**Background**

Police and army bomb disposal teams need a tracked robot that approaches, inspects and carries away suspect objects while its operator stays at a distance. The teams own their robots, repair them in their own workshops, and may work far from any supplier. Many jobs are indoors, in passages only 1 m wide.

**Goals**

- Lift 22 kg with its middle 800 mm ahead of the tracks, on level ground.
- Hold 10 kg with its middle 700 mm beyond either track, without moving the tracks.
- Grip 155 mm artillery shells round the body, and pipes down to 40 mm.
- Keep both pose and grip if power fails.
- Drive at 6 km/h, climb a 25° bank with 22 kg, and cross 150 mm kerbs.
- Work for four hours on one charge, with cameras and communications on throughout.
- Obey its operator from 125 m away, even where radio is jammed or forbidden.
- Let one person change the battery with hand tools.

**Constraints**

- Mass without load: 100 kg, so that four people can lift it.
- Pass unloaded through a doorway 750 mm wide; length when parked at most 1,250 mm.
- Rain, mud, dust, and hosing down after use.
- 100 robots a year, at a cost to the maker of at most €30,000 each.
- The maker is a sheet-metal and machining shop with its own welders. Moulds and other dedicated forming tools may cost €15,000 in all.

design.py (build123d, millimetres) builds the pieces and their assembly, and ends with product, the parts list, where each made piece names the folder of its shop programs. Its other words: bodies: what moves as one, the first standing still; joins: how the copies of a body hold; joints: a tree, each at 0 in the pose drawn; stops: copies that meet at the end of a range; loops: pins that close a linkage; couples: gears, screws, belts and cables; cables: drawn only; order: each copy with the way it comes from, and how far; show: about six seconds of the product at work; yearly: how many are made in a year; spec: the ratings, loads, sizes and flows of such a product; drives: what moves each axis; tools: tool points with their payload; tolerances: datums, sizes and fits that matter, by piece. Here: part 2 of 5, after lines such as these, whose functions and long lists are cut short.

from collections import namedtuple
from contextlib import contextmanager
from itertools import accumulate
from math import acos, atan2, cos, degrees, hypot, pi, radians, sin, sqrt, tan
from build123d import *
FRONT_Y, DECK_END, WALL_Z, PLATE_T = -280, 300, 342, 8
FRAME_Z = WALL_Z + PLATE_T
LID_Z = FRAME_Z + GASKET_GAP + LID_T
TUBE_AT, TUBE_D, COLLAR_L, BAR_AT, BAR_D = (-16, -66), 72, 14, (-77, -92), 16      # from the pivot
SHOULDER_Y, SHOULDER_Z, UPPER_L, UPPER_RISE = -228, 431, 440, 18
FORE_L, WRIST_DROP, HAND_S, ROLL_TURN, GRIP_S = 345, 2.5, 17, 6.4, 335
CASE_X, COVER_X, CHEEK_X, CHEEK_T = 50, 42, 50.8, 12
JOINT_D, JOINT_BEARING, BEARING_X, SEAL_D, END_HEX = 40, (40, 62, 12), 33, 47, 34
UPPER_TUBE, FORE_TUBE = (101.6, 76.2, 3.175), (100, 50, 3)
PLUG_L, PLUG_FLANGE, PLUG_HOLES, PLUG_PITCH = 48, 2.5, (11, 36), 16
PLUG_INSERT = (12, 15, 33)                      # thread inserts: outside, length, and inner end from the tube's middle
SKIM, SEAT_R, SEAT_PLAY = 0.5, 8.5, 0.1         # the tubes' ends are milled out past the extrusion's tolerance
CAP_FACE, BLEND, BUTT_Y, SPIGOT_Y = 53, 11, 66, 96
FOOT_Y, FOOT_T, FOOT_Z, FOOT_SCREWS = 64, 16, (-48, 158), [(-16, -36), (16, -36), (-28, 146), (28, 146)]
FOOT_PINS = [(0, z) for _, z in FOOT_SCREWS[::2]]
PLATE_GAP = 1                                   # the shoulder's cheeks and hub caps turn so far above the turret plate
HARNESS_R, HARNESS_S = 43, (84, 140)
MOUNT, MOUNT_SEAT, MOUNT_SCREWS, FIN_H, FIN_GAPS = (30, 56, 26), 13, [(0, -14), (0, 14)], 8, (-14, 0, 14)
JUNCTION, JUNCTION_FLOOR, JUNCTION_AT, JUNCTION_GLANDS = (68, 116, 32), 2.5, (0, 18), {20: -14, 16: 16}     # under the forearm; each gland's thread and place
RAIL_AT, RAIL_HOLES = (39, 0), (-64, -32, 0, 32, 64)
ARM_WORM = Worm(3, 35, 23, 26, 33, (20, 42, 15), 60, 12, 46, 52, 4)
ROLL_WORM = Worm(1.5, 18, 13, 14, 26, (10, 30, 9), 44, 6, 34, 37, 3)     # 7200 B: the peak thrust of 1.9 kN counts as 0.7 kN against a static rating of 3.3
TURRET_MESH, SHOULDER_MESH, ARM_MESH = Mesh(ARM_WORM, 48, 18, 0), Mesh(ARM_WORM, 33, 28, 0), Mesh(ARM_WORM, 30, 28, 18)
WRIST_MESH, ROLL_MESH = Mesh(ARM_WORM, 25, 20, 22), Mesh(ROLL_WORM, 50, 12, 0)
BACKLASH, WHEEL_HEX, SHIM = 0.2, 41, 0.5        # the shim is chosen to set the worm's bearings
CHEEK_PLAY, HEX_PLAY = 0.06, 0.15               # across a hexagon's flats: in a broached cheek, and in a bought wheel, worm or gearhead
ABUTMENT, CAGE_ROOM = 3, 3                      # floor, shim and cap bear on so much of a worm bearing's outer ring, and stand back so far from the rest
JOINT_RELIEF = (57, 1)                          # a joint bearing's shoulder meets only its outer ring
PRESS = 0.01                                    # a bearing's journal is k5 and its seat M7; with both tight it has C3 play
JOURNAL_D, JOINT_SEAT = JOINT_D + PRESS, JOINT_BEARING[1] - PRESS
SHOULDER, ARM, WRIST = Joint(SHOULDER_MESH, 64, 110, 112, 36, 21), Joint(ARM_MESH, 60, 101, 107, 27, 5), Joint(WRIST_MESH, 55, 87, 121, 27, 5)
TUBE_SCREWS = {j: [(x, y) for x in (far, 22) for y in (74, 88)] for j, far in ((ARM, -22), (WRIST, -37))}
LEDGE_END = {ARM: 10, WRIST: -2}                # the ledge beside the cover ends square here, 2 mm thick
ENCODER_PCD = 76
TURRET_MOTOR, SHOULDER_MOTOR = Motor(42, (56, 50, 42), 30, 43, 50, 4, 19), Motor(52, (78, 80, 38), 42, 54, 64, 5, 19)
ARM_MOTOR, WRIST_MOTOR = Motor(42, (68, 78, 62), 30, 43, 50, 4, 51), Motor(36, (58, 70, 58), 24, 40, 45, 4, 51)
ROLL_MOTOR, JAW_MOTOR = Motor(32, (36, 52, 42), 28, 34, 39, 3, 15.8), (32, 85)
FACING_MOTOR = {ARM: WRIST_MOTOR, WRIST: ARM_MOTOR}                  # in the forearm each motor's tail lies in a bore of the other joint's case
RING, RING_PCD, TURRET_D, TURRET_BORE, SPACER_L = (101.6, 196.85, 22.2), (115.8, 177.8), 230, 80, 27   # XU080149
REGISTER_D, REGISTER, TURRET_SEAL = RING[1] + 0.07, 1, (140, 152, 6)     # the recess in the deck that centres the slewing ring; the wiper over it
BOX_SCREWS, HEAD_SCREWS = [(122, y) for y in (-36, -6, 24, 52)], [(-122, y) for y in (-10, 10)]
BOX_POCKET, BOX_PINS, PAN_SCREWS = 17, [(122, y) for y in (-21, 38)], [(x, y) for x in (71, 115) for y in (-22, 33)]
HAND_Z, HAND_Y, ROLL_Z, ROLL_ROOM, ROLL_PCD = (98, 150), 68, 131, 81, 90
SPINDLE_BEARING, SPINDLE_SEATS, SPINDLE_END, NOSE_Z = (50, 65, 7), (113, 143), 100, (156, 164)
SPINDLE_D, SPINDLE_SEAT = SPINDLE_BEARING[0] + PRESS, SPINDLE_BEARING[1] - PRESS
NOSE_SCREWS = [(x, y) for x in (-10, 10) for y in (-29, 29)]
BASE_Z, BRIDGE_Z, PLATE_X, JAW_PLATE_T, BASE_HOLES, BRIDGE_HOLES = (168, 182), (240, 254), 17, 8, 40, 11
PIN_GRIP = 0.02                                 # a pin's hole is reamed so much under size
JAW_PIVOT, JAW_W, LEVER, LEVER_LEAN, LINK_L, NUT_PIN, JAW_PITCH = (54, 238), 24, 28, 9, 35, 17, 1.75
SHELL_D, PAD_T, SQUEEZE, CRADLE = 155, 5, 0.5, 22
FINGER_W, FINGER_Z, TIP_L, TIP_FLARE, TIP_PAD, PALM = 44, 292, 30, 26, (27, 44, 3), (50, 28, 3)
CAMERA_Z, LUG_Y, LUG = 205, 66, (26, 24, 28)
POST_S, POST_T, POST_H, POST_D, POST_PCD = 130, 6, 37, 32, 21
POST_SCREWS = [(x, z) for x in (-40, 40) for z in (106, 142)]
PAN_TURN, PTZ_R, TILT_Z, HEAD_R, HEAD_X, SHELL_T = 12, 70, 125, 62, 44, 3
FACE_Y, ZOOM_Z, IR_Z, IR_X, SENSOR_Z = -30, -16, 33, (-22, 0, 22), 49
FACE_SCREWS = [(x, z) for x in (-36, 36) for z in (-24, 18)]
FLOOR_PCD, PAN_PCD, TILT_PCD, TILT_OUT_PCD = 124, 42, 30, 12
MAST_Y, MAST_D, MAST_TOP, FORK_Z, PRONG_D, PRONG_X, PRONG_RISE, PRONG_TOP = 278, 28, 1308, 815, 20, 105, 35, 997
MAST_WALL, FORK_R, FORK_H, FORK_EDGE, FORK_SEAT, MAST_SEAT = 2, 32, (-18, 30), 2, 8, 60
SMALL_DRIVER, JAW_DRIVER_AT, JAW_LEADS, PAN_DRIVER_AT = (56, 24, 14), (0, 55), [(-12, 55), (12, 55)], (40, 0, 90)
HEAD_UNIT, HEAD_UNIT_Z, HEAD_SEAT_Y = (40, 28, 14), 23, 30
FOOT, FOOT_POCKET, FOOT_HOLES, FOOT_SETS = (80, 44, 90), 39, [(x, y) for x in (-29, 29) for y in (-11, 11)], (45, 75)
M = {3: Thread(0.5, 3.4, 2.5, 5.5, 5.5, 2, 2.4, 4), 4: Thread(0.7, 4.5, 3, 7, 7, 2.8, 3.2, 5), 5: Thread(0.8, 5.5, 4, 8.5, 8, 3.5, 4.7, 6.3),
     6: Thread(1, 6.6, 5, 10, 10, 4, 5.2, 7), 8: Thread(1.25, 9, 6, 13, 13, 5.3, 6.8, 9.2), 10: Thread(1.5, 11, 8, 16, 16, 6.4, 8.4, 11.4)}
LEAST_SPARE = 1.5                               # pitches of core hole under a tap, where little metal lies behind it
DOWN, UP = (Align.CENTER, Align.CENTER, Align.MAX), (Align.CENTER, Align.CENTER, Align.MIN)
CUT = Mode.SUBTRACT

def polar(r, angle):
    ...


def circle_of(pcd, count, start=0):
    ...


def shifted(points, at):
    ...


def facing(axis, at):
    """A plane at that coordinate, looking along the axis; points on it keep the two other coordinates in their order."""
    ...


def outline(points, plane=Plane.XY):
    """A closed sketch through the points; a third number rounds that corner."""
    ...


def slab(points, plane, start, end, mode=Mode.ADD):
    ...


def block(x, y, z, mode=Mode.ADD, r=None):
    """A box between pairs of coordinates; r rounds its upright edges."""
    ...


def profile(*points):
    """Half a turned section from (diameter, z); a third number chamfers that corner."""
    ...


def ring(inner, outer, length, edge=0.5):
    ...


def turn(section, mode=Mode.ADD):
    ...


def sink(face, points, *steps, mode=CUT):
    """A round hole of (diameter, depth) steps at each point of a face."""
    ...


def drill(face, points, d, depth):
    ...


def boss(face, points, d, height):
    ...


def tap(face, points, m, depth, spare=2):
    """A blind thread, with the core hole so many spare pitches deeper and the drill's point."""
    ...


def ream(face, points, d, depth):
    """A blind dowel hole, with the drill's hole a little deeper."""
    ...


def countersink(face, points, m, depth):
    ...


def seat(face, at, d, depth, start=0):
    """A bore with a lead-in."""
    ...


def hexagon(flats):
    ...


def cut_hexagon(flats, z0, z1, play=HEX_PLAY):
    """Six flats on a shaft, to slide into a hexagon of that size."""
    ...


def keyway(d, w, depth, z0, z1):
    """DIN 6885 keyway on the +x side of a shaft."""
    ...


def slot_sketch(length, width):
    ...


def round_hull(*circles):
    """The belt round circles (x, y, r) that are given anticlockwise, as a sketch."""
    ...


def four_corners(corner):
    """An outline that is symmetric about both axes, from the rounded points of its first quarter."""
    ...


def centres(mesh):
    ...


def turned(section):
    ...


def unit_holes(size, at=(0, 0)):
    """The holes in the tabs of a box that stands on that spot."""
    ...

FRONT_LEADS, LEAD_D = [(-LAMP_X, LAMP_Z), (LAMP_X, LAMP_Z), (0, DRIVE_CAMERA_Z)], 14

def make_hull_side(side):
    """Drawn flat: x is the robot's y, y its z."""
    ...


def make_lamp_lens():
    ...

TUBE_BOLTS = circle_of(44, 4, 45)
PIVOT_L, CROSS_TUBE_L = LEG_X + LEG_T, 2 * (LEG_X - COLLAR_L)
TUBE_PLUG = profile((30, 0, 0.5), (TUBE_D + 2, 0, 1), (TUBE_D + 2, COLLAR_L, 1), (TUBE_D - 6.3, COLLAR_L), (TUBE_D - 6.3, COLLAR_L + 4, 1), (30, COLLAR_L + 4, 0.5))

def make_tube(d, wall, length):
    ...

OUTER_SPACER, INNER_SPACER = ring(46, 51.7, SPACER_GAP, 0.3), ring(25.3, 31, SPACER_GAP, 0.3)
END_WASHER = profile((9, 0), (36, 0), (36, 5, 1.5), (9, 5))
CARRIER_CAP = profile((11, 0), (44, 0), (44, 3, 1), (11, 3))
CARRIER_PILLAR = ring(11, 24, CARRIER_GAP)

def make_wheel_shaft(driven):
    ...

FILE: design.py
# ================================================================ Worm gearing
# Worms and wheels are bought as matched sets, and run in synthetic gear grease. At the rated torque the shoulder's teeth carry 8.5 kN and the elbow's 5.8 kN:
# about 85 MPa of root shear and 690 MPa on the flanks, where CuAl10Ni bears 128 and, for the few hundred hours of an arm's life, 1050 (DIN 3996).
def worm_section(w):
    top, journal, end = w.d + 2 * w.module, w.bearing[0] + PRESS, w.seat + w.bearing[2] + 1
    tail = w.bearing[0] - 0.5
    return profile((0, -end), (journal, -end, 0.5), (journal, -w.seat), (w.collar, -w.seat), (w.collar, -w.half, 0.5), (top, -w.half, w.module),
                   (top, w.half, w.module), (w.collar, w.half, 0.5), (w.collar, w.seat), (journal, w.seat), (journal, end), (tail, end + 1),
                   (tail, w.tail, 0.5), (0, w.tail))


def worm_of(w):
    """One start, right hand, case-hardened and ground; the motor's hexagon drives the socket in its tail."""
    lead, root, depth = pi * w.module, w.d / 2 - 1.25 * w.module, 2.25 * w.module + 0.3
    floor = w.module * (pi / 4 - 1.25 * tan(radians(20)))
    mouth = floor + depth * tan(radians(20))
    gap = outline([(root, -floor), (root + depth, -mouth), (root + depth, mouth), (root, floor)], Plane.XZ).face()
    groove = Solid.sweep(gap, Edge.make_helix(lead, lead, w.d / 2), is_frenet=True)
    with BuildPart() as part:
        turn(worm_section(w))
        slab(hexagon(w.socket), Plane.XY, w.tail - w.socket - 4, w.tail, CUT)
        drill(facing("+Z", w.tail), [(0, 0)], w.socket - 0.5, w.tail + w.seat)
        for k in range(-4, 4):
            add(Pos(0, 0, k * lead) * groove, mode=CUT, clean=False)
    return part.part


def tooth_gap(mesh, z):
    """The room that the worm's thread sweeps out of the wheel about +x, at that height over the wheel's middle."""
    w, a = mesh.worm, centres(mesh)
    m, r = w.module, w.module * mesh.teeth / 2
    root, top = a - sqrt((w.d / 2 + 1.25 * m) ** 2 - z * z), r + 1.6 * m

    def flank(radius, side):
        swept = []
        for x in (root + (radius - root) * k / 24 for k in range(24)):
            thread = pi * m / 4 - (hypot(a - x, z) - w.d / 2) * tan(radians(20)) + side * m / 2 * atan2(z, a - x) + BACKLASH / 2
            swept += [atan2(y, x) + (thread - y) / r for s in (-1, 1) for y in [s * sqrt(radius ** 2 - x * x)]]
        return side * degrees(max(swept))

    middle = (root + top) / 2
    sides = [[polar(root, flank(root + m / 4, s)), polar(middle, flank(middle, s)), polar(top, flank(top, s))] for s in (-1, 1)]
    with BuildSketch(Plane.XY.offset(z)) as sketch:
        with BuildLine():
            for points in sides:
                ThreePointArc(*points)
            for k in (0, 2):
                Line(sides[0][k], sides[1][k])
        make_face()
    return sketch.sketch


def gap_of(mesh):
    sections = [tooth_gap(mesh, k * (mesh.face + 0.4) / 4) for k in range(-2, 3)]
    with BuildPart() as part:
        loft(sections)
    return part.part


def wheel_hub(mesh):
    """Bore, boss diameter and the boss's two ends; elbow and wrist have the same shaft."""
    if mesh is TURRET_MESH:
        return RING[0], 130, -mesh.face / 2 - 1, mesh.face / 2 + 1
    if mesh is ROLL_MESH:
        return SPINDLE_BEARING[0] + 0.06, 60, SPINDLE_SEATS[0] + SPINDLE_BEARING[2] - ROLL_Z, SPINDLE_SEATS[1] - ROLL_Z
    return WHEEL_HEX - 0.5, 54, mesh.face / 2 - ARM_MESH.face - 1, mesh.face / 2 + 1


def make_worm_wheel(mesh):
    """Its throat wraps the worm, so that two or three teeth bear, each along a line. A tooth stands on +x."""
    (bore, hub, z0, z1), m, half = wheel_hub(mesh), mesh.worm.module, mesh.face / 2
    rim, outside, gap = m * (mesh.teeth - 6.5), m * (mesh.teeth + 3), gap_of(mesh)
    dish = [(hub, half / 2.8), (rim - 4, half / 2.8), (rim, half)] if rim > hub + 12 else [(hub, half)]
    with BuildPart() as part:
        turn(profile((bore, z0), (hub, z0), *[(d, -z) for d, z in dish], (outside, -half), (outside, half), *dish[::-1], (hub, z1), (bore, z1)))
        Torus(centres(mesh), mesh.worm.d / 2 - m, mode=CUT)
        if mesh is TURRET_MESH:
            drill(facing("+Z", z1), circle_of(RING_PCD[0], 8), M[6].clear, z1 - z0)
        elif mesh is ROLL_MESH:
            block((0, SPINDLE_BEARING[0] / 2 + 2.8), (-3, 3), (z0, z1), CUT)             # DIN 6885 6 x 6
        else:
            slab(hexagon(WHEEL_HEX), Plane.XY, z0, z1, CUT)
            sink(facing("-Z", z0), [(0, 0)], (48, 0), (40, 2))                           # lead-in
        add([Rot(0, 0, 360 * (k + 0.5) / mesh.teeth) * gap for k in range(mesh.teeth)], mode=CUT, clean=False)
    return part.part


def cap_depth(w):
    return (CAP_FACE if w is ARM_WORM else CHEEK_X) - w.seat - w.bearing[2]


def cap_spigot(w):
    return cap_depth(w) - SHIM


def relief_bore(w):
    return w.bearing[1] - 2 * ABUTMENT


def cap_of(w):
    """Its spigot bears on the worm's bearings; grease from its nipple reaches the mesh through the tapered rollers."""
    bore, length = w.bearing[1], cap_spigot(w)
    with BuildPart() as part:
        block((-w.cap / 2, w.cap / 2), (-w.cap / 2, w.cap / 2), (0, 5), r=3)
        sink(facing("-Z", 0), [(0, 0)], (bore - 0.1, 0), (bore - 0.1, -length, 0.5), mode=Mode.ADD)
        drill(facing("-Z", -length), [(0, 0)], relief_bore(w), CAGE_ROOM)
        drill(facing("+Z", 5), circle_of(w.pcd, 4, 45), M[w.screw].clear, 5)
        if w is ARM_WORM:
            drill(facing("+Z", 5), [(0, 0)], 6, 5 + length)
    return part.part


def worm_bore(cap, flange, at, w, motor, length):
    """Bearing bore and cap threads in one face, pilot bore and motor threads in the opposite one."""
    floor = cap_depth(w) + 2 * (w.seat + w.bearing[2])
    seat(cap, at, w.bearing[1], floor)
    drill(cap, [at], relief_bore(w), floor + CAGE_ROOM)
    drill(flange, [at], w.bearing[0] + 5, length)
    tap(cap, shifted(circle_of(w.pcd, 4, 45), at), w.screw, 3 * w.screw + 0.5)
    tap(flange, shifted(circle_of(motor.pcd, 4, 45), at), motor.screw, 2.5 * motor.screw + 1.5)


# ================================================================ Turret (x looks down its axis, y along the worm)
RING_Z = FRAME_Z + REGISTER - RING[2]
TURRET_WHEEL_Z = RING_Z - SPACER_L - wheel_hub(TURRET_MESH)[3]
PILOT_D, PILOT_L = RING[0] - 0.06, 4            # centres plate, spacer and wheel on the slewing ring
TURRET_PLATE = profile((TURRET_BORE, REGISTER - PILOT_L, 1), (PILOT_D, REGISTER - PILOT_L, 0.5), (PILOT_D, REGISTER), (TURRET_SEAL[0], REGISTER, 1), (TURRET_SEAL[0], PLATE_T + 1),
                       (TURRET_D, PLATE_T + 1, 0.5), (TURRET_D, 2 * PLATE_T + 1, 2), (TURRET_BORE, 2 * PLATE_T + 1, 1))
TURRET_SPACER = profile((95, -PILOT_L, 0.5), (PILOT_D, -PILOT_L, 0.5), (PILOT_D, 0), (127, 0, 0.5), (127, SPACER_L, 0.5), (PILOT_D, SPACER_L),
                        (PILOT_D, SPACER_L + PILOT_L, 0.5), (95, SPACER_L + PILOT_L, 0.5))
FOOT_ON_PLATE, PINS_ON_PLATE = (shifted(points, (0, -centres(SHOULDER_MESH))) for points in (FOOT_SCREWS, FOOT_PINS))


def harness_notch():
    return outline([(x, y, 5.5) for x, y in ((-9, 25), (9, 25), (9, HARNESS_R + 5), (-9, HARNESS_R + 5))])


def make_turret_plate():
    with BuildPart() as part:
        turn(TURRET_PLATE)
        extrude(harness_notch(), 3 * PLATE_T, both=True, mode=CUT)
        tap(facing("-Z", REGISTER), circle_of(RING_PCD[0], 8), 6, 12.4, LEAST_SPARE)
        countersink(facing("-Z", PLATE_T + 1), FOOT_ON_PLATE, 8, PLATE_T)
        drill(facing("-Z", PLATE_T + 1), PINS_ON_PLATE, 8 - PIN_GRIP, PLATE_T)
    return part.part


def make_turret_spacer():
    with BuildPart() as part:
        turn(TURRET_SPACER)
        drill(facing("+Z", SPACER_L), circle_of(RING_PCD[0], 8), M[6].clear, SPACER_L)
    return part.part


def make_turret_box():
    a, deck = centres(TURRET_MESH), TURRET_WHEEL_Z - FRAME_Z
    with BuildPart() as part:
        block((-25, 25), (-CAP_FACE, FOOT_Y), (a - 24, a + 44))
        block((deck, -25), (-CAP_FACE, FOOT_Y), (a + 20, a + 44))
        block((deck + 20, 11), (8 - CAP_FACE, FOOT_Y - 8), (a + 44 - BOX_POCKET, a + 44), CUT, 9)     # lightens it
        block((-14, 14), (-43, 43), (a - 24, a - 15), CUT, 7)                            # the wheel reaches in here
        worm_bore(facing("-Y", -CAP_FACE), facing("+Y", FOOT_Y), (0, a), ARM_WORM, TURRET_MOTOR, 31)
        tap(facing("-X", deck), [(y, x) for x, y in BOX_SCREWS], 6, 14)
        ream(facing("-X", deck), [(y, x) for x, y in BOX_PINS], 8 + PIN_GRIP, 9)
        tap(facing("+X", 25), [(y, x) for x, y in PAN_SCREWS], 4, 8.1, LEAST_SPARE)
    return part.part


def make_grease_pan():
    """A trough round and under the turret's wheel, whose middle lies at z = 0; the worm's box closes its wall."""
    a, wall, rim = centres(TURRET_MESH), 3, 82
    with BuildPart() as part:
        turn([(47.5, -28), (rim, -28), (rim, 14), (rim - wall, 14), (rim - wall, -25), (47.5 + wall, -25), (47.5 + wall, -12), (47.5, -12)])
        block((a - 24.3, rim), (-rim, rim), (-25, 14), CUT)
        block((a - 24, a + 33), (-30, 41), (-28, -25), r=4)
        drill(facing("-Z", -28), PAN_SCREWS, M[4].clear, wall)
    return part.part


# ================================================================ Pitch joints (x is the axis, y runs along the worm, z toward it)
def cover_screws(j):
    return circle_of(j.r + j.room / 2, 6, 30)


def side_view(j, corners):
    """A case seen along its axis: from the barrel on a tangent to the first corner, and back to it down the cap's face."""
    y, z = corners[0][:2]
    leave = 360 + degrees(atan2(z, y) - acos(j.r / hypot(y, z)))
    back = Vector(-CAP_FACE, sqrt(j.r ** 2 - CAP_FACE ** 2))
    start = degrees(atan2(back.Y, back.X))
    with BuildSketch() as sketch:
        with BuildLine():
            CenterArc((0, 0), j.r, start, leave - start)
            Polyline(polar(j.r, leave), *[p[:2] for p in corners], back)
        make_face()
        for *p, r in [(back.X, back.Y, BLEND)] + [p for p in corners if len(p) > 2]:
            fillet(sketch.vertices().sort_by_distance(p)[0], r)
    return sketch.sketch


def wheel_room(j):
    """Room for the wheel, the far bearing and its seal, and the cover's threads"""
    face, deep = facing("-X", -COVER_X), COVER_X + BEARING_X
    seat(face, (0, 0), j.room, deep)
    seat(face, (0, 0), JOINT_SEAT, deep + JOINT_BEARING[2], deep)
    drill(face, [(0, 0)], JOINT_RELIEF[0], deep + JOINT_BEARING[2] + JOINT_RELIEF[1])
    drill(face, [(0, 0)], SEAL_D, COVER_X + CASE_X)
    tap(face, cover_screws(j), 4, 10)


TOWER_Z = centres(SHOULDER_MESH) + 25
SHOULDER_CORNERS = [(FOOT_Y, FOOT_Z[0]), (FOOT_Y, FOOT_Z[1]), (FOOT_Y - FOOT_T, FOOT_Z[1]), (FOOT_Y - FOOT_T, TOWER_Z), (-CAP_FACE, TOWER_Z, 3)]
ENCODER_LEAD = {SHOULDER: (-30, 48), ARM: (-10, centres(ARM_MESH) - 17), WRIST: (-3, centres(WRIST_MESH) - 17)}
WORM_WALL = 25                                  # from the worm's axis to the floor of a side pocket


def side_pocket(j):
    """Lightens a case beside its worm"""
    a, end = centres(j.mesh), {SHOULDER: 42, ARM: 55, WRIST: 30}[j]
    with BuildSketch() as sketch:
        add(outline([(5 - CAP_FACE, a - 10), (end, a - 10), (end, a + 20), (5 - CAP_FACE, a + 20)]))
        Circle(j.r, mode=CUT)
        fillet(sketch.vertices(), 6.5)
    return Plane.YZ * sketch.sketch


def wall_recess(j):
    """Thins the far wall round its bearing, under the cheek; gives its sketch and depth"""
    with BuildSketch() as sketch:
        Circle(j.r - 6)
        Circle(JOINT_BEARING[1] / 2 + 5, mode=CUT)
    return Plane.YZ.offset(CASE_X) * sketch.sketch, 10 if j is SHOULDER else 8


def make_shoulder_case():
    j, a = SHOULDER, centres(SHOULDER_MESH)
    with BuildPart() as part:
        extrude(Plane.YZ.offset(-COVER_X) * side_view(j, SHOULDER_CORNERS), COVER_X + CASE_X, dir=(1, 0, 0))
        for s in (-1, 1):
            extrude(Pos(s * WORM_WALL, 0, 0) * side_pocket(j), CASE_X, dir=(s, 0, 0), mode=CUT)
        extrude(*wall_recess(j), dir=(-1, 0, 0), mode=CUT)
        wheel_room(j)
        foot = facing("+Y", FOOT_Y)
        worm_bore(facing("-Y", -CAP_FACE), foot, (0, a), ARM_WORM, SHOULDER_MOTOR, 31)
        tap(foot, FOOT_SCREWS[:2], 8, 14)
        drill(foot, FOOT_SCREWS[2:], 8, FOOT_T)
        ream(foot, FOOT_PINS, 8 + PIN_GRIP, 9)
        drill(foot, [(0, a + HARNESS_R)], 16, FOOT_T)                                    # M16 x 1.5 thread of the harness socket
        drill(foot, [ENCODER_LEAD[j]], 4.5, FOOT_Y - 10)
    return part.part


def tube_seat(size, play=0):
    """The section of a link tube's milled end, or with play that of what enters it"""
    w, h, wall = size
    with BuildSketch() as sketch:
        RectangleRounded(w - 2 * (wall - SKIM) - play, h - 2 * (wall - SKIM) - play, SEAT_R)
    return sketch.sketch


def tube_faces(j):
    return [centres(j.mesh) + s * FORE_TUBE[1] / 2 for s in (-1, 1)]


def case_corners(j):
    low, high = tube_faces(j)
    return [(BUTT_Y, low - 12), (BUTT_Y, high), (-CAP_FACE, high, 3)]


def forearm_case(j, motor):
    a, z = centres(j.mesh), FORE_TUBE[1] / 2 - FORE_TUBE[2] + SKIM - SEAT_PLAY / 2
    with BuildPart() as part:
        extrude(Plane.YZ.offset(-CASE_X) * side_view(j, case_corners(j)), 2 * CASE_X, dir=(1, 0, 0))
        block((-CASE_X, -COVER_X), (-j.r, j.r + 1), (-j.r, a + FORE_TUBE[1]), CUT)
        block((-CASE_X, -COVER_X), (0, BUTT_Y), (-j.r, LEDGE_END[j]), CUT)
        extrude(Pos(0, BUTT_Y, a) * (Plane.XZ * tube_seat(FORE_TUBE, SEAT_PLAY)), SPIGOT_Y - BUTT_Y, dir=(0, 1, 0))     # left bare of paint
        chamfer(part.edges().group_by(Axis.Y)[-1], 0.5)
        extrude(Pos(j.mesh.offset - WORM_WALL, 0, 0) * side_pocket(j), CASE_X, dir=(-1, 0, 0), mode=CUT)
        if j is ARM:
            extrude(*wall_recess(j), dir=(-1, 0, 0), mode=CUT)
        wheel_room(j)
        end = facing("+Y", SPIGOT_Y)
        worm_bore(facing("-Y", -CAP_FACE), end, (j.mesh.offset, a), ARM_WORM, motor, SPIGOT_Y - 33)
        other = FACING_MOTOR[j]
        seat(end, (-(WRIST if j is ARM else ARM).mesh.offset, a), other.tail + 1, sum(other.stack) + 2 - (FORE_L - 2 * SPIGOT_Y))
        for face, s in (("+Z", 1), ("-Z", -1)):
            blind = 2 * (j is WRIST)            # the others run out into a bore
            drill(facing(face, a + s * z), TUBE_SCREWS[j][blind:], 6, z)
            if blind:
                tap(facing(face, a + s * z), TUBE_SCREWS[j][:blind], 6, 11)
        drill(end, [ENCODER_LEAD[j]], 7, SPIGOT_Y - 10)
    return part.part


def make_arm_case():
    return forearm_case(ARM, ARM_MOTOR)


def make_wrist_case():
    return forearm_case(WRIST, WRIST_MOTOR)


def cover_section(j):
    """z runs inward from the outer face."""
    t, deep, (relief, step) = CASE_X - COVER_X, CASE_X - BEARING_X, JOINT_RELIEF
    floor = deep - JOINT_BEARING[2]
    return profile((SEAL_D, 0), (2 * j.r, 0, 0.5), (2 * j.r, t), (j.room - 0.05, t), (j.room - 0.05, deep, 0.5),
                   (JOINT_SEAT, deep, 0.5), (JOINT_SEAT, floor), (relief, floor), (relief, floor - step), (SEAL_D, floor - step))


def make_case_cover(j):
    with BuildPart() as part:
        turn(cover_section(j))
        countersink(facing("-Z", 0), cover_screws(j), 4, CASE_X - COVER_X)
        tap(facing("+Z", CASE_X - BEARING_X), circle_of(ENCODER_PCD, 3, 90), 3, 7)
    return part.part


SHAFT_X = CHEEK_X + CHEEK_T - 0.3


def wheel_span(j):
    return tuple(j.mesh.offset + z for z in wheel_hub(j.mesh)[2:])


def shaft_section(j):
    a, b = wheel_span(j)
    return profile((28, -SHAFT_X), (39.5, -SHAFT_X, 1.5), (39.5, -CHEEK_X + 0.5), (JOURNAL_D, -CHEEK_X + 1.5), (JOURNAL_D, -BEARING_X), (50, -BEARING_X, 0.5),
                   (50, 7 - BEARING_X), (42, 7 - BEARING_X), (42, a - 4), (50, a - 4), (50, a), (47.5, a), (47.5, b - 0.3, 1.5), (JOURNAL_D, b - 0.3),
                   (JOURNAL_D, CHEEK_X - 1.5), (39.5, CHEEK_X - 0.5), (39.5, SHAFT_X, 1.5), (28, SHAFT_X))


def make_joint_shaft(j):
    a, b = wheel_span(j)
    with BuildPart() as part:
        turn(shaft_section(j))
        for z0, z1 in ((-SHAFT_X, -CHEEK_X + 0.5), (CHEEK_X - 0.5, SHAFT_X)):
            cut_hexagon(END_HEX, z0, z1, CHEEK_PLAY)
        cut_hexagon(WHEEL_HEX, a, b - 0.3)
    return part.part


SHOULDER_SLEEVE = ring(JOINT_D + 0.2, 47, BEARING_X - wheel_span(SHOULDER)[1], 0.3)


def cheek_screws(j):
    return [(j.start + u, s * PLUG_PITCH) for u in PLUG_HOLES for s in (-1, 1)]


def cap_screws(j):
    return circle_of(2 * j.r - 16, 4, 45)


def cheek_radius(j):
    return FOOT_Y - PLATE_GAP if j is SHOULDER else j.r


def make_cheek(j):
    """Drawn flat: the link runs along +x."""
    end = j.start + PLUG_L
    with BuildPart() as part:
        with BuildSketch() as sketch:
            Circle(cheek_radius(j))
            add(outline([(0, -j.end - 8), (end, -j.end, 8), (end, j.end, 8), (0, j.end + 8)]))
            fillet([v for v in sketch.vertices() if 0 < v.X < j.r], 40)
        extrude(amount=CHEEK_T)
        slab(hexagon(END_HEX), Plane.XY, 0, CHEEK_T, CUT)
        top = facing("+Z", CHEEK_T)
        countersink(top, cheek_screws(j), 8, CHEEK_T)
        drill(top, cap_screws(j), 4, CHEEK_T)
        drill(top, circle_of(j.r + 16, 6, 30), j.r - 38, CHEEK_T)                           # lightening holes under the hub cap
    return part.part


def hub_cap_section(j):
    d, bore = 2 * cheek_radius(j), 2 * j.r - (25 if j is SHOULDER else 30)
    return profile((0, j.cap - 3), (bore, j.cap - 3), (bore, 0), (d, 0), (d, j.cap, 1.5), (0, j.cap))


def make_hub_cap(j):
    with BuildPart() as part:
        turn(hub_cap_section(j))
        countersink(facing("+Z", j.cap), cap_screws(j), 4, j.cap)
    return part.part


# ================================================================ Links (z runs along the tube)
UPPER_TUBE_L, FORE_TUBE_L = UPPER_L - SHOULDER.start - ARM.start, FORE_L - 2 * BUTT_Y
UPPER_SEAT, FORE_SEAT = PLUG_L, SPIGOT_Y - BUTT_Y + 1
PLUG_SCREWS = [(s * PLUG_PITCH, u) for u in PLUG_HOLES for s in (-1, 1)]
JUNCTION_SCREWS = [(i * (JUNCTION[0] / 2 - 5), j * (JUNCTION[1] / 2 - 5)) for i in (-1, 1) for j in (-1, 1)]
MOTOR_LEADS = {ARM: (-ARM_MESH.offset, 44), WRIST: (WRIST_MESH.offset, -36)}            # from the junction box's middle


def box_tube(size, z0, z1, seat):
    w, h, wall = size
    block((-w / 2, w / 2), (-h / 2, h / 2), (z0, z1), r=wall)
    block((wall - w / 2, w / 2 - wall), (wall - h / 2, h / 2 - wall), (z0, z1), CUT)
    for z in (z0, z1 - seat):
        extrude(Pos(0, 0, z) * tube_seat(size), seat, mode=CUT)


def make_upper_tube():
    with BuildPart() as part:
        box_tube(UPPER_TUBE, 0, UPPER_TUBE_L, UPPER_SEAT)
        drill(facing("+X", CHEEK_X), PLUG_SCREWS + [(y, UPPER_TUBE_L - z) for y, z in PLUG_SCREWS], M[8].clear, UPPER_TUBE[0])
        for face, x, z in zip(("-X", "+X"), (-CHEEK_X, CHEEK_X), HARNESS_S):
            drill(facing(face, x), [(0, z)], 16.5, UPPER_TUBE[2])                        # harness socket
    return part.part

def make_tube_plug():
    """Takes the cheeks' screws in steel inserts, since the elbow is parted for lifting. Its flange, bedded in sealant, covers the tube's whole end with the bore's corners; its hollow looks inward"""
    w, h, wall = UPPER_TUBE
    x, y = w / 2 - wall, h / 2 - wall
    with BuildPart() as part:
        extrude(tube_seat(UPPER_TUBE, SEAT_PLAY), PLUG_L)
        chamfer(part.edges().group_by(Axis.Z)[-1], 1)
        block((0.2 - w / 2, w / 2 - 0.2), (0.2 - h / 2, h / 2 - 0.2), (-PLUG_FLANGE, 0), r=wall)
        block((15 - x, x - 15), (2.5 - y, y - 2.5), (0.5, PLUG_L), CUT, 9)
        drill(facing("+X", x + SKIM), PLUG_SCREWS, PLUG_INSERT[0], 2 * (x + SKIM))
    return part.part


FORE_SCREWS = [(s * x, s * (FORE_L / 2 - y)) for j, s in ((ARM, -1), (WRIST, 1)) for x, y in TUBE_SCREWS[j]]


def make_forearm_tube():
    """y is up, and z looks forward from its middle."""
    h, wall = FORE_TUBE[1:]
    with BuildPart() as part:
        box_tube(FORE_TUBE, -FORE_TUBE_L / 2, FORE_TUBE_L / 2, FORE_SEAT)
        top = facing("+Y", h / 2)
        drill(top, FORE_SCREWS, M[6].clear, h)
        drill(top, MOUNT_SCREWS + [(RAIL_AT[0], z) for z in RAIL_HOLES], 3, wall)
        below = facing("-Y", -h / 2)
        drill(below, shifted(JUNCTION_SCREWS, JUNCTION_AT), 3, wall)
        drill(below, shifted(MOTOR_LEADS.values(), JUNCTION_AT), LEAD_D, wall)           # for the motors' plugs
    return part.part


def fin_gap(y):
    return Pos(0, y) * slot_sketch(MOUNT[0] + 24, 8)


def make_accessory_mount():
    """A cross-slotted riser for a sight or a lamp."""
    x, y, h = MOUNT[0] / 2, MOUNT[1] / 2, MOUNT[2]
    with BuildPart() as part:
        block((-x, x), (-y, y), (0, h), r=3)
        chamfer(part.edges().group_by(Axis.Z)[-1], 1)
        for at in FIN_GAPS:
            extrude(Pos(0, 0, h - FIN_H) * fin_gap(at), FIN_H, mode=CUT)
        sink(facing("+Z", h), MOUNT_SCREWS, (6.5, 0), (6.5, h - MOUNT_SEAT), (M[3].clear, h - MOUNT_SEAT), (M[3].clear, h))
    return part.part


def make_junction_box():
    """Holds the arm's terminals and fuses"""
    x, y, h = JUNCTION[0] / 2, JUNCTION[1] / 2, JUNCTION[2]
    with BuildPart() as part:
        block((-x, x), (-y, y), (0, h), r=4)
        chamfer(part.edges().group_by(Axis.Z)[-1], 1)
        slab(four_corners([(x - 4, y - 13, 6.5), (x - 14, y - 3, 6.5)]), Plane.XY, 0, h - JUNCTION_FLOOR, CUT)
        drill(facing("+Z", h), JUNCTION_SCREWS, M[3].clear, h)
        for m, at in JUNCTION_GLANDS.items():
            drill(facing("+X", x), [(at, h / 2)], m, 4)                                  # M20 x 1.5 and M16 x 1.5
    return part.part


def make_accessory_rail():
    with BuildPart() as part:
        block((-9, 9), (-100, 100), (0, 6), r=3)
        countersink(facing("+Z", 6), [(0, y) for y in RAIL_HOLES], 3, 6)
    return part.part


# ================================================================ Hand (x along the wrist axis, y up, z outward)
HAND_SCREWS = [(v, u - HAND_S) for u, v in cheek_screws(WRIST)]
GLAND_AT = (HAND_Y - 13, sum(HAND_Z) / 2)
SLIP_LEAD, SLIP_SCREWS, HAND_POCKET = 106, [(s * 44.5, 0) for s in (-1, 1)], 45
GUARD_X, GUARD_Z, GUARD_T, GUARD_H = (-57 - sum(ROLL_MOTOR.stack), -CHEEK_X - 0.5, -6), (101, 153), 4, 40
GUARD_SCREWS, FILL_AT = [(x, z) for x in (-34, -14) for z in (108, 145)], (10, ROLL_Z)
ROLL_COVER = profile((61, HAND_Z[1] + 5), (100, HAND_Z[1] + 5, 1), (100, HAND_Z[1]), (ROLL_ROOM - 0.05, HAND_Z[1]), (ROLL_ROOM - 0.05, SPINDLE_SEATS[1], 0.5),
                     (SPINDLE_SEAT, SPINDLE_SEATS[1], 0.5), (SPINDLE_SEAT, HAND_Z[1]), (61, HAND_Z[1]))
CLIP_RING_L = 4                                 # brings the circlip out into the wide bore, where it can be spread
CLIP_Z = (SPINDLE_SEATS[0] - CLIP_RING_L - 2.15, SPINDLE_SEATS[0] - CLIP_RING_L)     # DIN 471 50 x 2
CLIP_RING = ring(SPINDLE_BEARING[0] + 0.2, 55, CLIP_RING_L, 0.3)
SPINDLE = profile((38, SPINDLE_END, 0.5), (SPINDLE_D, SPINDLE_END, 1), (SPINDLE_D, CLIP_Z[0]), (47, CLIP_Z[0]), (47, CLIP_Z[1]), (SPINDLE_D, CLIP_Z[1]),
                  (SPINDLE_D, HAND_Z[1]), (55, HAND_Z[1]), (55, NOSE_Z[0]), (72, NOSE_Z[0], 0.5), (72, NOSE_Z[1], 0.5), (38, NOSE_Z[1], 1))
SPINDLE_KEY = (ROLL_Z - 9, ROLL_Z + 9)


def make_roll_housing():
    x, length = CHEEK_X, HAND_Z[1] - HAND_Z[0]
    with BuildPart() as part:
        block((-x, x), (-HAND_Y, HAND_Y), HAND_Z, r=3)
        front, top = facing("+Z", HAND_Z[1]), facing("+Y", HAND_Y)
        seat(front, (0, 0), ROLL_ROOM, HAND_Z[1] - SPINDLE_SEATS[0] - 7)
        seat(front, (0, 0), SPINDLE_SEAT, HAND_Z[1] - SPINDLE_SEATS[0], HAND_Z[1] - SPINDLE_SEATS[0] - 7)
        drill(front, [(0, 0)], 61, length)
        seat(facing("-Z", HAND_Z[0]), (0, 0), 76.1, 12)                                  # slip ring
        tap(front, circle_of(ROLL_PCD, 4, 45), 4, 8.5)
        worm_bore(facing("+X", x), facing("-X", -x), (-centres(ROLL_MESH), ROLL_Z), ROLL_WORM, ROLL_MOTOR, 28)
        for side, face in ((1, "+X"), (-1, "-X")):
            tap(facing(face, side * x), HAND_SCREWS[:2], 8, 15)
            drill(facing(face, side * x), HAND_SCREWS[2:], 8, 18)
            drill(facing(face, side * x), [GLAND_AT], 12, 22)                            # M12 x 1.5 socket
        slab([(i * 30, z, 6) for i, z in ((-1, 102), (1, 102), (1, 146), (-1, 146))], Plane.XZ, -HAND_Y, -HAND_POCKET, CUT)
        drill(top, [(0, SLIP_LEAD)], 6.6, 32)
        tap(top, POST_SCREWS, 5, 9)
        tap(facing("-Z", HAND_Z[0]), SLIP_SCREWS, 4, 8.5)
        tap(facing("-Z", HAND_Z[0]), unit_holes(SMALL_DRIVER, JAW_DRIVER_AT), 3, 6.5)
        drill(facing("-Z", HAND_Z[0]), JAW_LEADS, 7.5, 5)                                # under the jaw motor's driver
        tap(facing("-Y", -HAND_Y), GUARD_SCREWS, 5, 9.5)
        drill(facing("-Y", -HAND_Y), [FILL_AT], 6, 12)                                   # grease plug
    return part.part


def guard_trough():
    (x0, x1, _), (z0, z1) = GUARD_X, GUARD_Z
    return outline([(x, -z, 8.5) for x, z in ((x0 + GUARD_T, z1 - GUARD_T), (x1 + 10, z1 - GUARD_T), (x1 + 10, z0 + GUARD_T), (x0 + GUARD_T, z0 + GUARD_T))])


def make_motor_guard():
    """Takes knocks in the roll motor's place. Drawn lying: y runs to the rear, z up."""
    (x0, x1, x2), across = GUARD_X, (-GUARD_Z[1], -GUARD_Z[0])
    with BuildPart() as part:
        block((x0, x2), across, (0, GUARD_H), r=6)
        block((x1, x2), across, (GUARD_T, GUARD_H), CUT)
        extrude(Pos(0, 0, GUARD_T) * guard_trough(), GUARD_H, dir=(0, 0, 1), mode=CUT)
        countersink(facing("-Z", 0), [(x, -z) for x, z in GUARD_SCREWS], 5, GUARD_T)
    return part.part


def make_clip_ring():
    return turned(CLIP_RING)


def make_roll_cover():
    with BuildPart() as part:
        turn(ROLL_COVER)
        countersink(facing("+Z", HAND_Z[1] + 5), circle_of(ROLL_PCD, 4, 45), 4, 5)
    return part.part


def make_spindle():
    with BuildPart() as part:
        turn(SPINDLE)
        keyway(50, 6, 3.5, *SPINDLE_KEY)
        drill(facing("+Z", NOSE_Z[1]), NOSE_SCREWS, 5, NOSE_Z[1] - NOSE_Z[0])
    return part.part


def make_camera_post():
    """Closes the roll housing, and carries the camera and an accessory lug; y runs to the rear."""
    back, front = POST_S - HAND_Z[0], POST_S - HAND_Z[1]
    with BuildPart() as part:
        slab([(-CHEEK_X, front, 3), (CHEEK_X, front, 3), (CHEEK_X, back - 16, 7), (96, back - 16, 2), (96, back, 2), (-CHEEK_X, back, 3)], Plane.XY, 0, POST_T)
        boss(facing("+Z", 0), [(0, 0)], POST_D, POST_H)
        block((78, 96), (back - 16, back), (0, POST_H), r=2)
        top = facing("+Z", POST_H)
        drill(top, [(0, 0)], 9, POST_H)
        tap(top, circle_of(POST_PCD, 3, 90), 3, 7)
        tap(top, [(87, back - 8)], 6, 12)
        drill(facing("+Z", POST_T), [(x, POST_S - z) for x, z in POST_SCREWS], M[5].clear, POST_T)
    return part.part


# ================================================================ Gripper (the hand's axes; flat pieces have x along the hand and y across the jaws)
def lever_pin(opened):
    return JAW_PIVOT[1] + LEVER * sin(radians(LEVER_LEAN + opened)), JAW_PIVOT[0] - LEVER * cos(radians(LEVER_LEAN + opened))


def nut_place(opened):
    z, y = lever_pin(opened)
    return z - sqrt(LINK_L ** 2 - (y - NUT_PIN) ** 2)


LEVER_PIN, NUT_Z, JAW_SWING = lever_pin(0), nut_place(0), (15, -31.4)
BASE_SCREWS = [(sum(BASE_Z) / 2, s * BASE_HOLES) for s in (-1, 1)]
BRIDGE_SCREWS = [(sum(BRIDGE_Z) / 2, s * BRIDGE_HOLES) for s in (-1, 1)]
FOOT_PAIR, CAMERA_LEAD = [(s * (PLATE_X + JAW_PLATE_T / 2), 0) for s in (-1, 1)], (sum(BASE_Z) / 2, 17.6)
THRUST_Z, THREAD_Z, TAIL_D = BRIDGE_Z[0] - 9, BASE_Z[1] + 1.2, 9.5      # the screw closes the jaws against the thrust bearing, and opens them against the washer
JAW_HEX, JAW_HEX_Z = 8, (BASE_Z[0] - 10, BASE_Z[0])                     # enters the gearhead's hollow output
JAW_SCREW = profile((0, JAW_HEX_Z[0]), (TAIL_D - 0.04, JAW_HEX_Z[0], 0.5), (TAIL_D - 0.04, THREAD_Z), (12, THREAD_Z, 0.3), (12, THRUST_Z - 6.5), (9.5, THRUST_Z - 6.5), (9.5, THRUST_Z - 3),
                    (17, THRUST_Z - 3, 0.5), (17, THRUST_Z), (9.96, THRUST_Z), (9.96, BRIDGE_Z[1] - 2, 0.5), (0, BRIDGE_Z[1] - 2))
JAW_BUSH = profile((10.05, 0, 0.3), (18, 0, 0.3), (18, 4.8), (14.03, 4.8), (14.03, 15, 0.5), (10.05, 15, 0.3))


def lead_slot():
    """For the lead of the gripper's camera."""
    return Pos(10, CAMERA_LEAD[1]) * slot_sketch(28, 7)


def make_gripper_base():
    with BuildPart() as part:
        block((-PLATE_X, PLATE_X), (-BASE_HOLES - 8, BASE_HOLES + 8), BASE_Z)
        top = facing("+Z", BASE_Z[1])
        drill(top, [(0, 0)], TAIL_D, 14)
        sink(top, NOSE_SCREWS, (10, 0), (10, 5.5), (M[5].clear, 5.5), (M[5].clear, 14))
        extrude(Pos(0, 0, BASE_Z[0]) * lead_slot(), BASE_Z[1] - BASE_Z[0], mode=CUT)
        for face, s in (("+X", 1), ("-X", -1)):
            drill(facing(face, s * PLATE_X), [BASE_SCREWS[1][::-1]], 6, PLATE_X)
            tap(facing(face, s * PLATE_X), [BASE_SCREWS[0][::-1]], 6, 13.5, LEAST_SPARE)
    return part.part


def make_gripper_bridge():
    with BuildPart() as part:
        block((-PLATE_X, PLATE_X), (-16, 16), BRIDGE_Z)
        drill(facing("+Z", BRIDGE_Z[1]), [(0, 0)], 10, 14)
        for face, s in (("+X", 1), ("-X", -1)):
            tap(facing(face, s * PLATE_X), [(y, z) for z, y in BRIDGE_SCREWS], 5, 13.5)
    return part.part


def make_gripper_plate():
    with BuildPart() as part:
        half = [(BASE_Z[0], 50), (BASE_Z[0] + 14, LUG_Y, 6), (BRIDGE_Z[1], LUG_Y, 14)]
        slab([(p[0], -p[1], *p[2:]) for p in half] + half[::-1], Plane.XY, 0, JAW_PLATE_T)
        top = facing("+Z", JAW_PLATE_T)
        drill(top, [(JAW_PIVOT[1], s * JAW_PIVOT[0]) for s in (-1, 1)], 10 - PIN_GRIP, JAW_PLATE_T)
        drill(top, BASE_SCREWS, M[6].clear, JAW_PLATE_T)
        drill(top, BRIDGE_SCREWS, M[5].clear, JAW_PLATE_T)
        drill(top, [(CAMERA_Z, y) for y, _ in FOOT_PAIR], 3, JAW_PLATE_T)                # the camera and its lead
        drill(top, [(CAMERA_LEAD[0], -CAMERA_LEAD[1])], 4.5, JAW_PLATE_T)
        for face, s in (("+Y", 1), ("-Y", -1)):
            tap(facing(face, s * LUG_Y), [(CAMERA_Z, JAW_PLATE_T / 2)], 3, 8)
    return part.part


def make_gripper_lug():
    """Takes an accessory on top of the gripper."""
    x, y, h = LUG[0] / 2, LUG[1] / 2, LUG[2]
    with BuildPart() as part:
        block((-PLATE_X - JAW_PLATE_T, PLATE_X + JAW_PLATE_T), (-y - 2, y + 2), (0, 3), r=3)
        block((-x, x), (-y, y), (0, h), r=3)
        chamfer(part.edges().group_by(Axis.Z)[-1], 2)
        drill(facing("+Z", 3), FOOT_PAIR, M[3].clear, 3)
        drill(facing("+Y", y), [(0, 15)], 13, 2 * y)
    return part.part


CRADLE_R = SHELL_D / 2 + PAD_T - SQUEEZE


def on_cradle(r, angle):
    return GRIP_S + r * sin(radians(angle)), r * cos(radians(angle))


TOE = Pos(*on_cradle(CRADLE_R, CRADLE + 1)) * Rot(0, 0, TIP_FLARE)


def jaw_outline():
    pivot, heel, toe = JAW_PIVOT[::-1], on_cradle(CRADLE_R, -CRADLE - 1), on_cradle(CRADLE_R, CRADLE + 1)
    with BuildSketch() as sketch:
        add(outline([(pivot[0] + 4, pivot[1] - 11), (272, 64, 30), heel, toe, *shifted([polar(TIP_L, TIP_FLARE)], toe), (396, 98, 2), (384, 105, 6.5), (391, 119, 2), (378, 122, 3),
                     (368, 94, 10), (335, 98, 60), (298, 92, 40), (pivot[0] - 7, pivot[1] + 10)]))
        with Locations((GRIP_S, 0)):
            Circle(CRADLE_R, mode=CUT)
        add(round_hull((*pivot, 13), (*LEVER_PIN, 8)))
        fillet(sketch.vertices().sort_by_distance((pivot[0] + 12, pivot[1] - 7))[0], 6.5)
    return sketch.sketch


def make_jaw():
    """The finger is wider than the tang, so that a long load can't twist in the pads."""
    with BuildPart() as part:
        extrude(jaw_outline(), FINGER_W / 2, both=True)
        for s in (-1, 1):
            block((0, FINGER_Z), (0, 130), sorted((s * JAW_W / 2, s * FINGER_W)), CUT)
        top = facing("+Z", JAW_W / 2)
        drill(top, [JAW_PIVOT[::-1]], 14, JAW_W)
        drill(top, [LEVER_PIN], 8 - PIN_GRIP, JAW_W)
    return part.part


def make_slab(size):
    with BuildPart() as part:
        Box(*size, align=UP)
    return part.part


def make_tip_pad():
    return make_slab(TIP_PAD)


def make_palm_pad():
    return make_slab(PALM)


def make_jaw_pad():
    with BuildPart() as part:
        with BuildSketch():
            with BuildLine():
                inner, outer = ([on_cradle(r, a) for a in (-CRADLE, 0, CRADLE)] for r in (CRADLE_R - PAD_T, CRADLE_R))
                ThreePointArc(*inner)
                ThreePointArc(*outer)
                Line(inner[0], outer[0])
                Line(inner[2], outer[2])
            make_face()
        extrude(amount=FINGER_W / 2, both=True)
    return part.part


def make_jaw_link():
    with BuildPart() as part:
        extrude(round_hull((0, 0, 7.5), (LINK_L, 0, 7.5)), 4)
        drill(facing("+Z", 4), [(0, 0), (LINK_L, 0)], 8.05, 4)
    return part.part


def make_jaw_nut():
    with BuildPart() as part:
        slab([(x, y, 4) for x, y in ((-9, -24), (9, -24), (9, 24), (-9, 24))], Plane.XY, -JAW_W / 2, JAW_W / 2)
        drill(facing("+Z", JAW_W / 2), [(0, s * NUT_PIN) for s in (-1, 1)], 8 - PIN_GRIP, JAW_W)
        drill(facing("+X", 9), [(0, 0)], 12, 18)
    return part.part


def make_jaw_screw():
    with BuildPart() as part:
        turn(JAW_SCREW)
        cut_hexagon(JAW_HEX, *JAW_HEX_Z)
    return part.part


# ================================================================ Pan-tilt camera (it looks along -y)
ARM_X, BODY_H, TAPER_Z, TAPER = HEAD_X + 1.5, 68, 21, 11
FLOOR_SCREWS = [polar(FLOOR_PCD / 2, a) for a in (55, 125, 235, 305)]
PIN_SCREWS = circle_of(24, 2)
CHEEK_WALL = 7                                  # of the arms, under pin and servo screws
PIN_X, PIN_L = ARM_X + CHEEK_WALL, CHEEK_WALL + 11
TILT_PIN = profile((7, 0, 1), (32, 0, 0.5), (32, 3), (12.005, 3), (12.005, PIN_L, 0.5), (7, PIN_L, 1))


def make_tilt_pin():
    with BuildPart() as part:
        turn(TILT_PIN)
        drill(facing("-Z", 0), PIN_SCREWS, 3.2, 3)
    return part.part


def make_camera_floor():
    with BuildPart() as part:
        Cylinder(PTZ_R, 4, align=UP)
        under = facing("-Z", 0)
        drill(under, [(0, 0)], POST_D + 2, 4)
        drill(under, FLOOR_SCREWS + circle_of(PAN_PCD, 3, 30), M[3].clear, 4)
        drill(under, unit_holes(SMALL_DRIVER, PAN_DRIVER_AT), 3, 4)
    return part.part


def camera_taper(wall):
    """What the drum loses between its arms, where it leans in toward the head."""
    r, x = PTZ_R - wall, ARM_X + wall
    with BuildPart() as part:
        turn([(r + TAPER / 4, TAPER_Z - (BODY_H - TAPER_Z) / 4), (r + TAPER / 4, BODY_H), (r - TAPER, BODY_H)])
        block((-x, x), (-2 * r, 2 * r), (0, TILT_Z), Mode.INTERSECT)
    return part.part


def camera_room():
    """The hollow of the drum and its arms"""
    with BuildPart() as part:
        turn([(0, 4), (PTZ_R - SHELL_T, 4), (PTZ_R - SHELL_T, TILT_Z - 20), (0, TILT_Z - 20)])
        block((-ARM_X - SHELL_T, ARM_X + SHELL_T), (-PTZ_R, PTZ_R), (BODY_H - SHELL_T, TILT_Z), CUT)
        add(camera_taper(SHELL_T), mode=CUT)
        add(Pos(0, 0, TILT_Z) * Rot(180, 0, 0) * head_shape(-1.2 - SHELL_T), mode=CUT)
    return part.part


def make_camera_body():
    """A drum with two arms that are rounded off toward the head's crown."""
    with BuildPart() as part:
        turn([(0, 4), (PTZ_R, 4), (PTZ_R, TILT_Z + 26, 26), (0, TILT_Z + 26)])
        for s in (-1, 1):                       # the arms narrow toward the top
            slab([(s * 54, BODY_H), (s * 80, BODY_H), (s * 80, TILT_Z + 30), (s * 8, TILT_Z + 30), (s * 46, TILT_Z + 14, 30)], Plane.YZ, -PTZ_R, PTZ_R, CUT)
        block((-ARM_X, ARM_X), (-PTZ_R, PTZ_R), (BODY_H, TILT_Z + 30), CUT)
        add(camera_taper(0), mode=CUT)
        add(Pos(0, 0, TILT_Z) * Rot(180, 0, 0) * head_shape(-1.2), mode=CUT)
        add(camera_room(), mode=CUT)
        for x, y in FLOOR_SCREWS:
            with Locations(Pos(x, y, 4) * Rot(0, 0, degrees(atan2(y, x)))):
                Cylinder(4.5, 16, align=UP)
                Box(6.5, 9, 16, align=(Align.MIN, Align.CENTER, Align.MIN))
        drill(facing("-Z", 4), FLOOR_SCREWS, 2.3, 12)
        for face, s in (("+X", 1), ("-X", -1)):
            drill(facing(face, s * PTZ_R), [(0, TILT_Z)], 34, PTZ_R - PIN_X)             # under the pivot caps
        left, right = facing("+X", PIN_X), facing("-X", -PIN_X)
        drill(left, shifted(circle_of(TILT_OUT_PCD, 3, 90), (0, TILT_Z)), M[3].clear, CHEEK_WALL)
        drill(right, [(0, TILT_Z)], 12.2, CHEEK_WALL)
        drill(right, shifted(PIN_SCREWS, (0, TILT_Z)), 2.3, CHEEK_WALL)
        block((-PTZ_R + 4, -PIN_X - 3), (-7, 7), (TILT_Z - 21, TILT_Z - 10), CUT)        # the head's lead
    return part.part


def make_pivot_cap():
    with BuildPart() as part:
        turn([(0, 0.5), (15, 0.5), (15, -3), (16.8, -3), (16.8, 3, 2), (7, 4), (7, 7, 2), (0, 7)])
    return part.part


def head_shape(wall):
    """A ball with two flats; its seam lies under the tilt axis."""
    r, x = HEAD_R - wall, HEAD_X - wall
    angle = degrees(atan2(x, sqrt(r * r - x * x)))
    return Solid.make_sphere(r, Plane((0, 0, 0), x_dir=(0, 0, -1), z_dir=(1, 0, 0)), -angle, angle)


def make_camera_head():
    with BuildPart() as part:
        add(head_shape(SHELL_T))
        front = facing("-Y", FACE_Y)
        drill(front, FACE_SCREWS, 12, 14)
        block((-22, 22), (HEAD_SEAT_Y, HEAD_R), (ZOOM_Z - 8, ZOOM_Z + 8), CUT)           # the zoom block's seat
        block((-31, 31), (HEAD_SEAT_Y, HEAD_R), (HEAD_UNIT_Z - 5, HEAD_UNIT_Z + 5), CUT) # the head controller's
        block((-HEAD_X, -HEAD_X + 8), (-14, 14), (-14, 14), CUT)
        room = part.part
    with BuildPart() as part:
        add(head_shape(0))
        add(room, mode=CUT)
        block((-HEAD_R, HEAD_R), (-HEAD_R, FACE_Y), (-HEAD_R, HEAD_R), CUT)
        drill(front, FACE_SCREWS, 2.3, 11)
        drill(facing("-Y", HEAD_SEAT_Y), unit_holes(HEAD_UNIT, (0, HEAD_UNIT_Z)), 2.3, 11)
        sink(facing("+Y", HEAD_R), [(x, ZOOM_Z) for x in (-12, 12)], (6.5, 0), (6.5, HEAD_R - 34), (M[3].clear, HEAD_R - 34), (M[3].clear, HEAD_R - 30))
        sink(facing("-X", -HEAD_X), [(0, 0)], (21.4, 0), (21.4, 5), (18, 5), (18, 8))    # 6801, bedded in epoxy
        left = facing("+X", HEAD_X)
        drill(left, [(0, 0)], 20, SHELL_T)
        countersink(left, circle_of(TILT_PCD, 3, 90), 3, SHELL_T)
    return part.part


def make_camera_face():
    with BuildPart() as part:
        add(head_shape(0))
        block((-HEAD_R, HEAD_R), (FACE_Y, HEAD_R), (-HEAD_R, HEAD_R), CUT)
        back, front = facing("+Y", FACE_Y), facing("-Y", -HEAD_R)
        block((-22, 22), (-39, FACE_Y), (ZOOM_Z - 21, ZOOM_Z + 21), CUT)
        sink(back, [(0, ZOOM_Z)], (34.4, 0), (34.4, 19), (29, 19), (29, 32))
        sink(back, [(x, IR_Z) for x in IR_X], (15.3, 0), (15.3, 8), (13.1, 8), (13.1, 32))
        drill(back, [(0, SENSOR_Z)], 5.3, 32)
        sink(front, FACE_SCREWS, (6.2, 0), (6.2, HEAD_R + FACE_Y - 3), (3.2, HEAD_R + FACE_Y - 3), (3.2, HEAD_R + FACE_Y))
    return part.part


def make_camera_window():
    with BuildPart() as part:
        Cylinder(17, 2, align=UP)
    return part.part


# ================================================================ Mast
MAST_FOOT_Z = LID_Z + FOOT[2] - MAST_SEAT
LOWER_MAST_L, UPPER_MAST_L = FORK_Z + FORK_H[0] + FORK_SEAT - MAST_FOOT_Z, MAST_TOP - FORK_Z - FORK_H[1] + FORK_SEAT
PRONG_L = PRONG_X / cos(radians(PRONG_RISE)) - FORK_R
KNEE_Z, MITRE = FORK_Z + PRONG_X * tan(radians(PRONG_RISE)), (90 - PRONG_RISE) / 2


def make_mast_foot():
    x, y, h = FOOT[0] / 2, FOOT[1] / 2, FOOT[2]
    with BuildPart() as part:
        block((-x, x), (-y, y), (0, h), r=5)
        chamfer(part.edges().group_by(Axis.Z)[-1], 2)
        seat(facing("+Z", h), (0, 0), MAST_D + 0.3, MAST_SEAT)
        drill(facing("-Z", 0), [(0, 0)], 18, h)
        tap(facing("-Z", 0), FOOT_HOLES, 6, 17)
        drill(facing("+Y", y), [(0, z) for z in FOOT_SETS], 8, y)
        for s in (-1, 1):                       # pockets from behind
            slab([(s * u, z, 6.5) for u, z in ((18, 25), (x - 4, 25), (x - 4, h - 5), (18, h - 5))], Plane.XZ, -y, FOOT_POCKET - y, CUT)
    return part.part


def make_mast_fork():
    """Drawn flat: y is up. Its two slanted faces take the prongs."""
    along, across = Vector(polar(FORK_R, PRONG_RISE)), Vector(polar(13, PRONG_RISE + 90))
    half = [(17, FORK_H[0]), ((along - across).X, (along - across).Y), ((along + across * ((FORK_H[1] - along.Y) / across.Y)).X, FORK_H[1])]
    with BuildPart() as part:
        slab(half + [(-x, y) for x, y in half[::-1]], Plane.XY, -17, 17)
        chamfer(part.edges().filter_by(Axis.Z, reverse=True), FORK_EDGE)
        drill(facing("-Y", FORK_H[0]), [(0, 0)], MAST_D + 0.3, FORK_SEAT)
        drill(facing("+Y", FORK_H[1]), [(0, 0)], MAST_D + 0.3, FORK_SEAT)
        drill(facing("+Y", FORK_H[1]), [(0, 0)], 20, FORK_H[1] - FORK_H[0])
        for s in (-1, 1):                       # coaxial leads
            drill(lambda u, v: Plane((s * along.X, along.Y, 0), z_dir=(s * along.X, along.Y, 0)).location, [(0, 0)], 11, FORK_R - 4)
    return part.part


def mitred_tube(length):
    """A tube from z = 0, mitred where its axis reaches that length."""
    with BuildPart() as part:
        add(make_tube(PRONG_D, MAST_WALL, length + PRONG_D))
        split(bisect_by=Plane((0, 0, length), z_dir=(sin(radians(MITRE)), 0, cos(radians(MITRE)))), keep=Keep.BOTTOM)
    return part.part


# ================================================================ Plain turned and sawn pieces, and the sizes of the families above
def make_left_hull_side():
    return make_hull_side(1)


def make_right_hull_side():
    return make_hull_side(-1)


def make_clear_lens():
    return make_lamp_lens()


def make_infrared_lens():
    return make_lamp_lens()


def make_cross_tube():
    return make_tube(TUBE_D, 3, CROSS_TUBE_L)


def make_cross_tube_plug():
    with BuildPart() as part:
        turn(TUBE_PLUG)
        drill(facing("-Z", 0), TUBE_BOLTS, 8, COLLAR_L + 4)
    return part.part


def make_drive_shaft():
    return make_wheel_shaft(True)


def make_idler_shaft():
    return make_wheel_shaft(False)


def make_outer_spacer():
    return turned(OUTER_SPACER)


def make_inner_spacer():
    return turned(INNER_SPACER)


def make_end_washer():
    return turned(END_WASHER)


def make_carrier_pillar():
    return turned(CARRIER_PILLAR)


def make_carrier_cap():
    return turned(CARRIER_CAP)


def make_worm_cap():
    return cap_of(ARM_WORM)


def make_roll_worm_cap():
    return cap_of(ROLL_WORM)


def make_shoulder_cover():
    return make_case_cover(SHOULDER)


def make_arm_cover():
    return make_case_cover(ARM)


def make_wrist_cover():
    return make_case_cover(WRIST)


def make_shoulder_shaft():
    return make_joint_shaft(SHOULDER)


def make_arm_shaft():
    return make_joint_shaft(ARM)


def make_shoulder_sleeve():
    return turned(SHOULDER_SLEEVE)


def make_shoulder_cheek():
    return make_cheek(SHOULDER)


def make_arm_cheek():
    return make_cheek(ARM)


def make_wrist_cheek():
    return make_cheek(WRIST)


def make_shoulder_hub_cap():
    return make_hub_cap(SHOULDER)


def make_arm_hub_cap():
    return make_hub_cap(ARM)


def make_wrist_hub_cap():
    return make_hub_cap(WRIST)


def make_jaw_bush():
    return turned(JAW_BUSH)


def make_lower_mast():
    return make_tube(MAST_D, MAST_WALL, LOWER_MAST_L)


def make_upper_mast():
    return make_tube(MAST_D, MAST_WALL, UPPER_MAST_L)


def make_prong_arm():
    return mitred_tube(PRONG_L)


def make_prong():
    return mitred_tube(PRONG_TOP - KNEE_Z)


# ================================================================ Bought pieces, to their catalogue sizes
def make_screw(standard, m, length):
    t = M[m]
    height = {"ISO4762": m, "ISO7380": 0.55 * m, "ISO10642": 0, "ISO4017": t.bolt, "ISO4026": 0}[standard]
    head = {"ISO4762": [(m, 0), (t.head, 0), (t.head, m, 0.1 * m), (0, m)],
            "ISO7380": [(m, 0), (b := {6: 10.5, 8: 14}.get(m, 1.9 * m), 0), (b, 0.08 * m), (0.85 * b, 0.3 * m), (0.5 * b, height), (0, height)],
            "ISO10642": [(m, -0.62 * m), (2.24 * m, 0), (0, 0)]}.get(standard, [(m, 0), (0, 0)])
    with BuildPart() as part:
        turn(profile((0, -length), (m, -length, 0.1 * m), *head))
        if standard == "ISO4017":
            slab(hexagon(t.flats), Plane.XY, 0, height)
        else:
            slab(hexagon(t.key if standard == "ISO4762" else 0.6 * m), Plane.XY, height - 0.45 * m, height, CUT)
    return part.part


def make_tapping_screw(length):
    with BuildPart() as part:
        turn(profile((0, -length), (0.6, -length), (2.9, 2.3 - length), (2.9, 0), (5.5, 0), (5.5, 2.4, 1), (0, 2.4)))
        for x, y in ((1.4, 0.3), (0.3, 1.4)):
            block((-x, x), (-y, y), (1.2, 2.4), CUT)
    return part.part


def make_nut(m, flats, height):
    with BuildPart() as part:
        slab(hexagon(flats), Plane.XY, 0, height)
        Cylinder(m / 2, height, align=UP, mode=CUT)
    return part.part


def make_lock_nut(m):
    t = M[m]
    with BuildPart() as part:
        add(make_nut(m, t.flats, t.nut))
        turn(profile((m, t.nut), (0.94 * t.flats, t.nut), (0.8 * t.flats, t.lock), (m, t.lock)))
    return part.part


def make_dowel(d, length):
    return turned(profile((0, 0), (d, 0, 0.1 * d), (d, length, 0.1 * d), (0, length)))
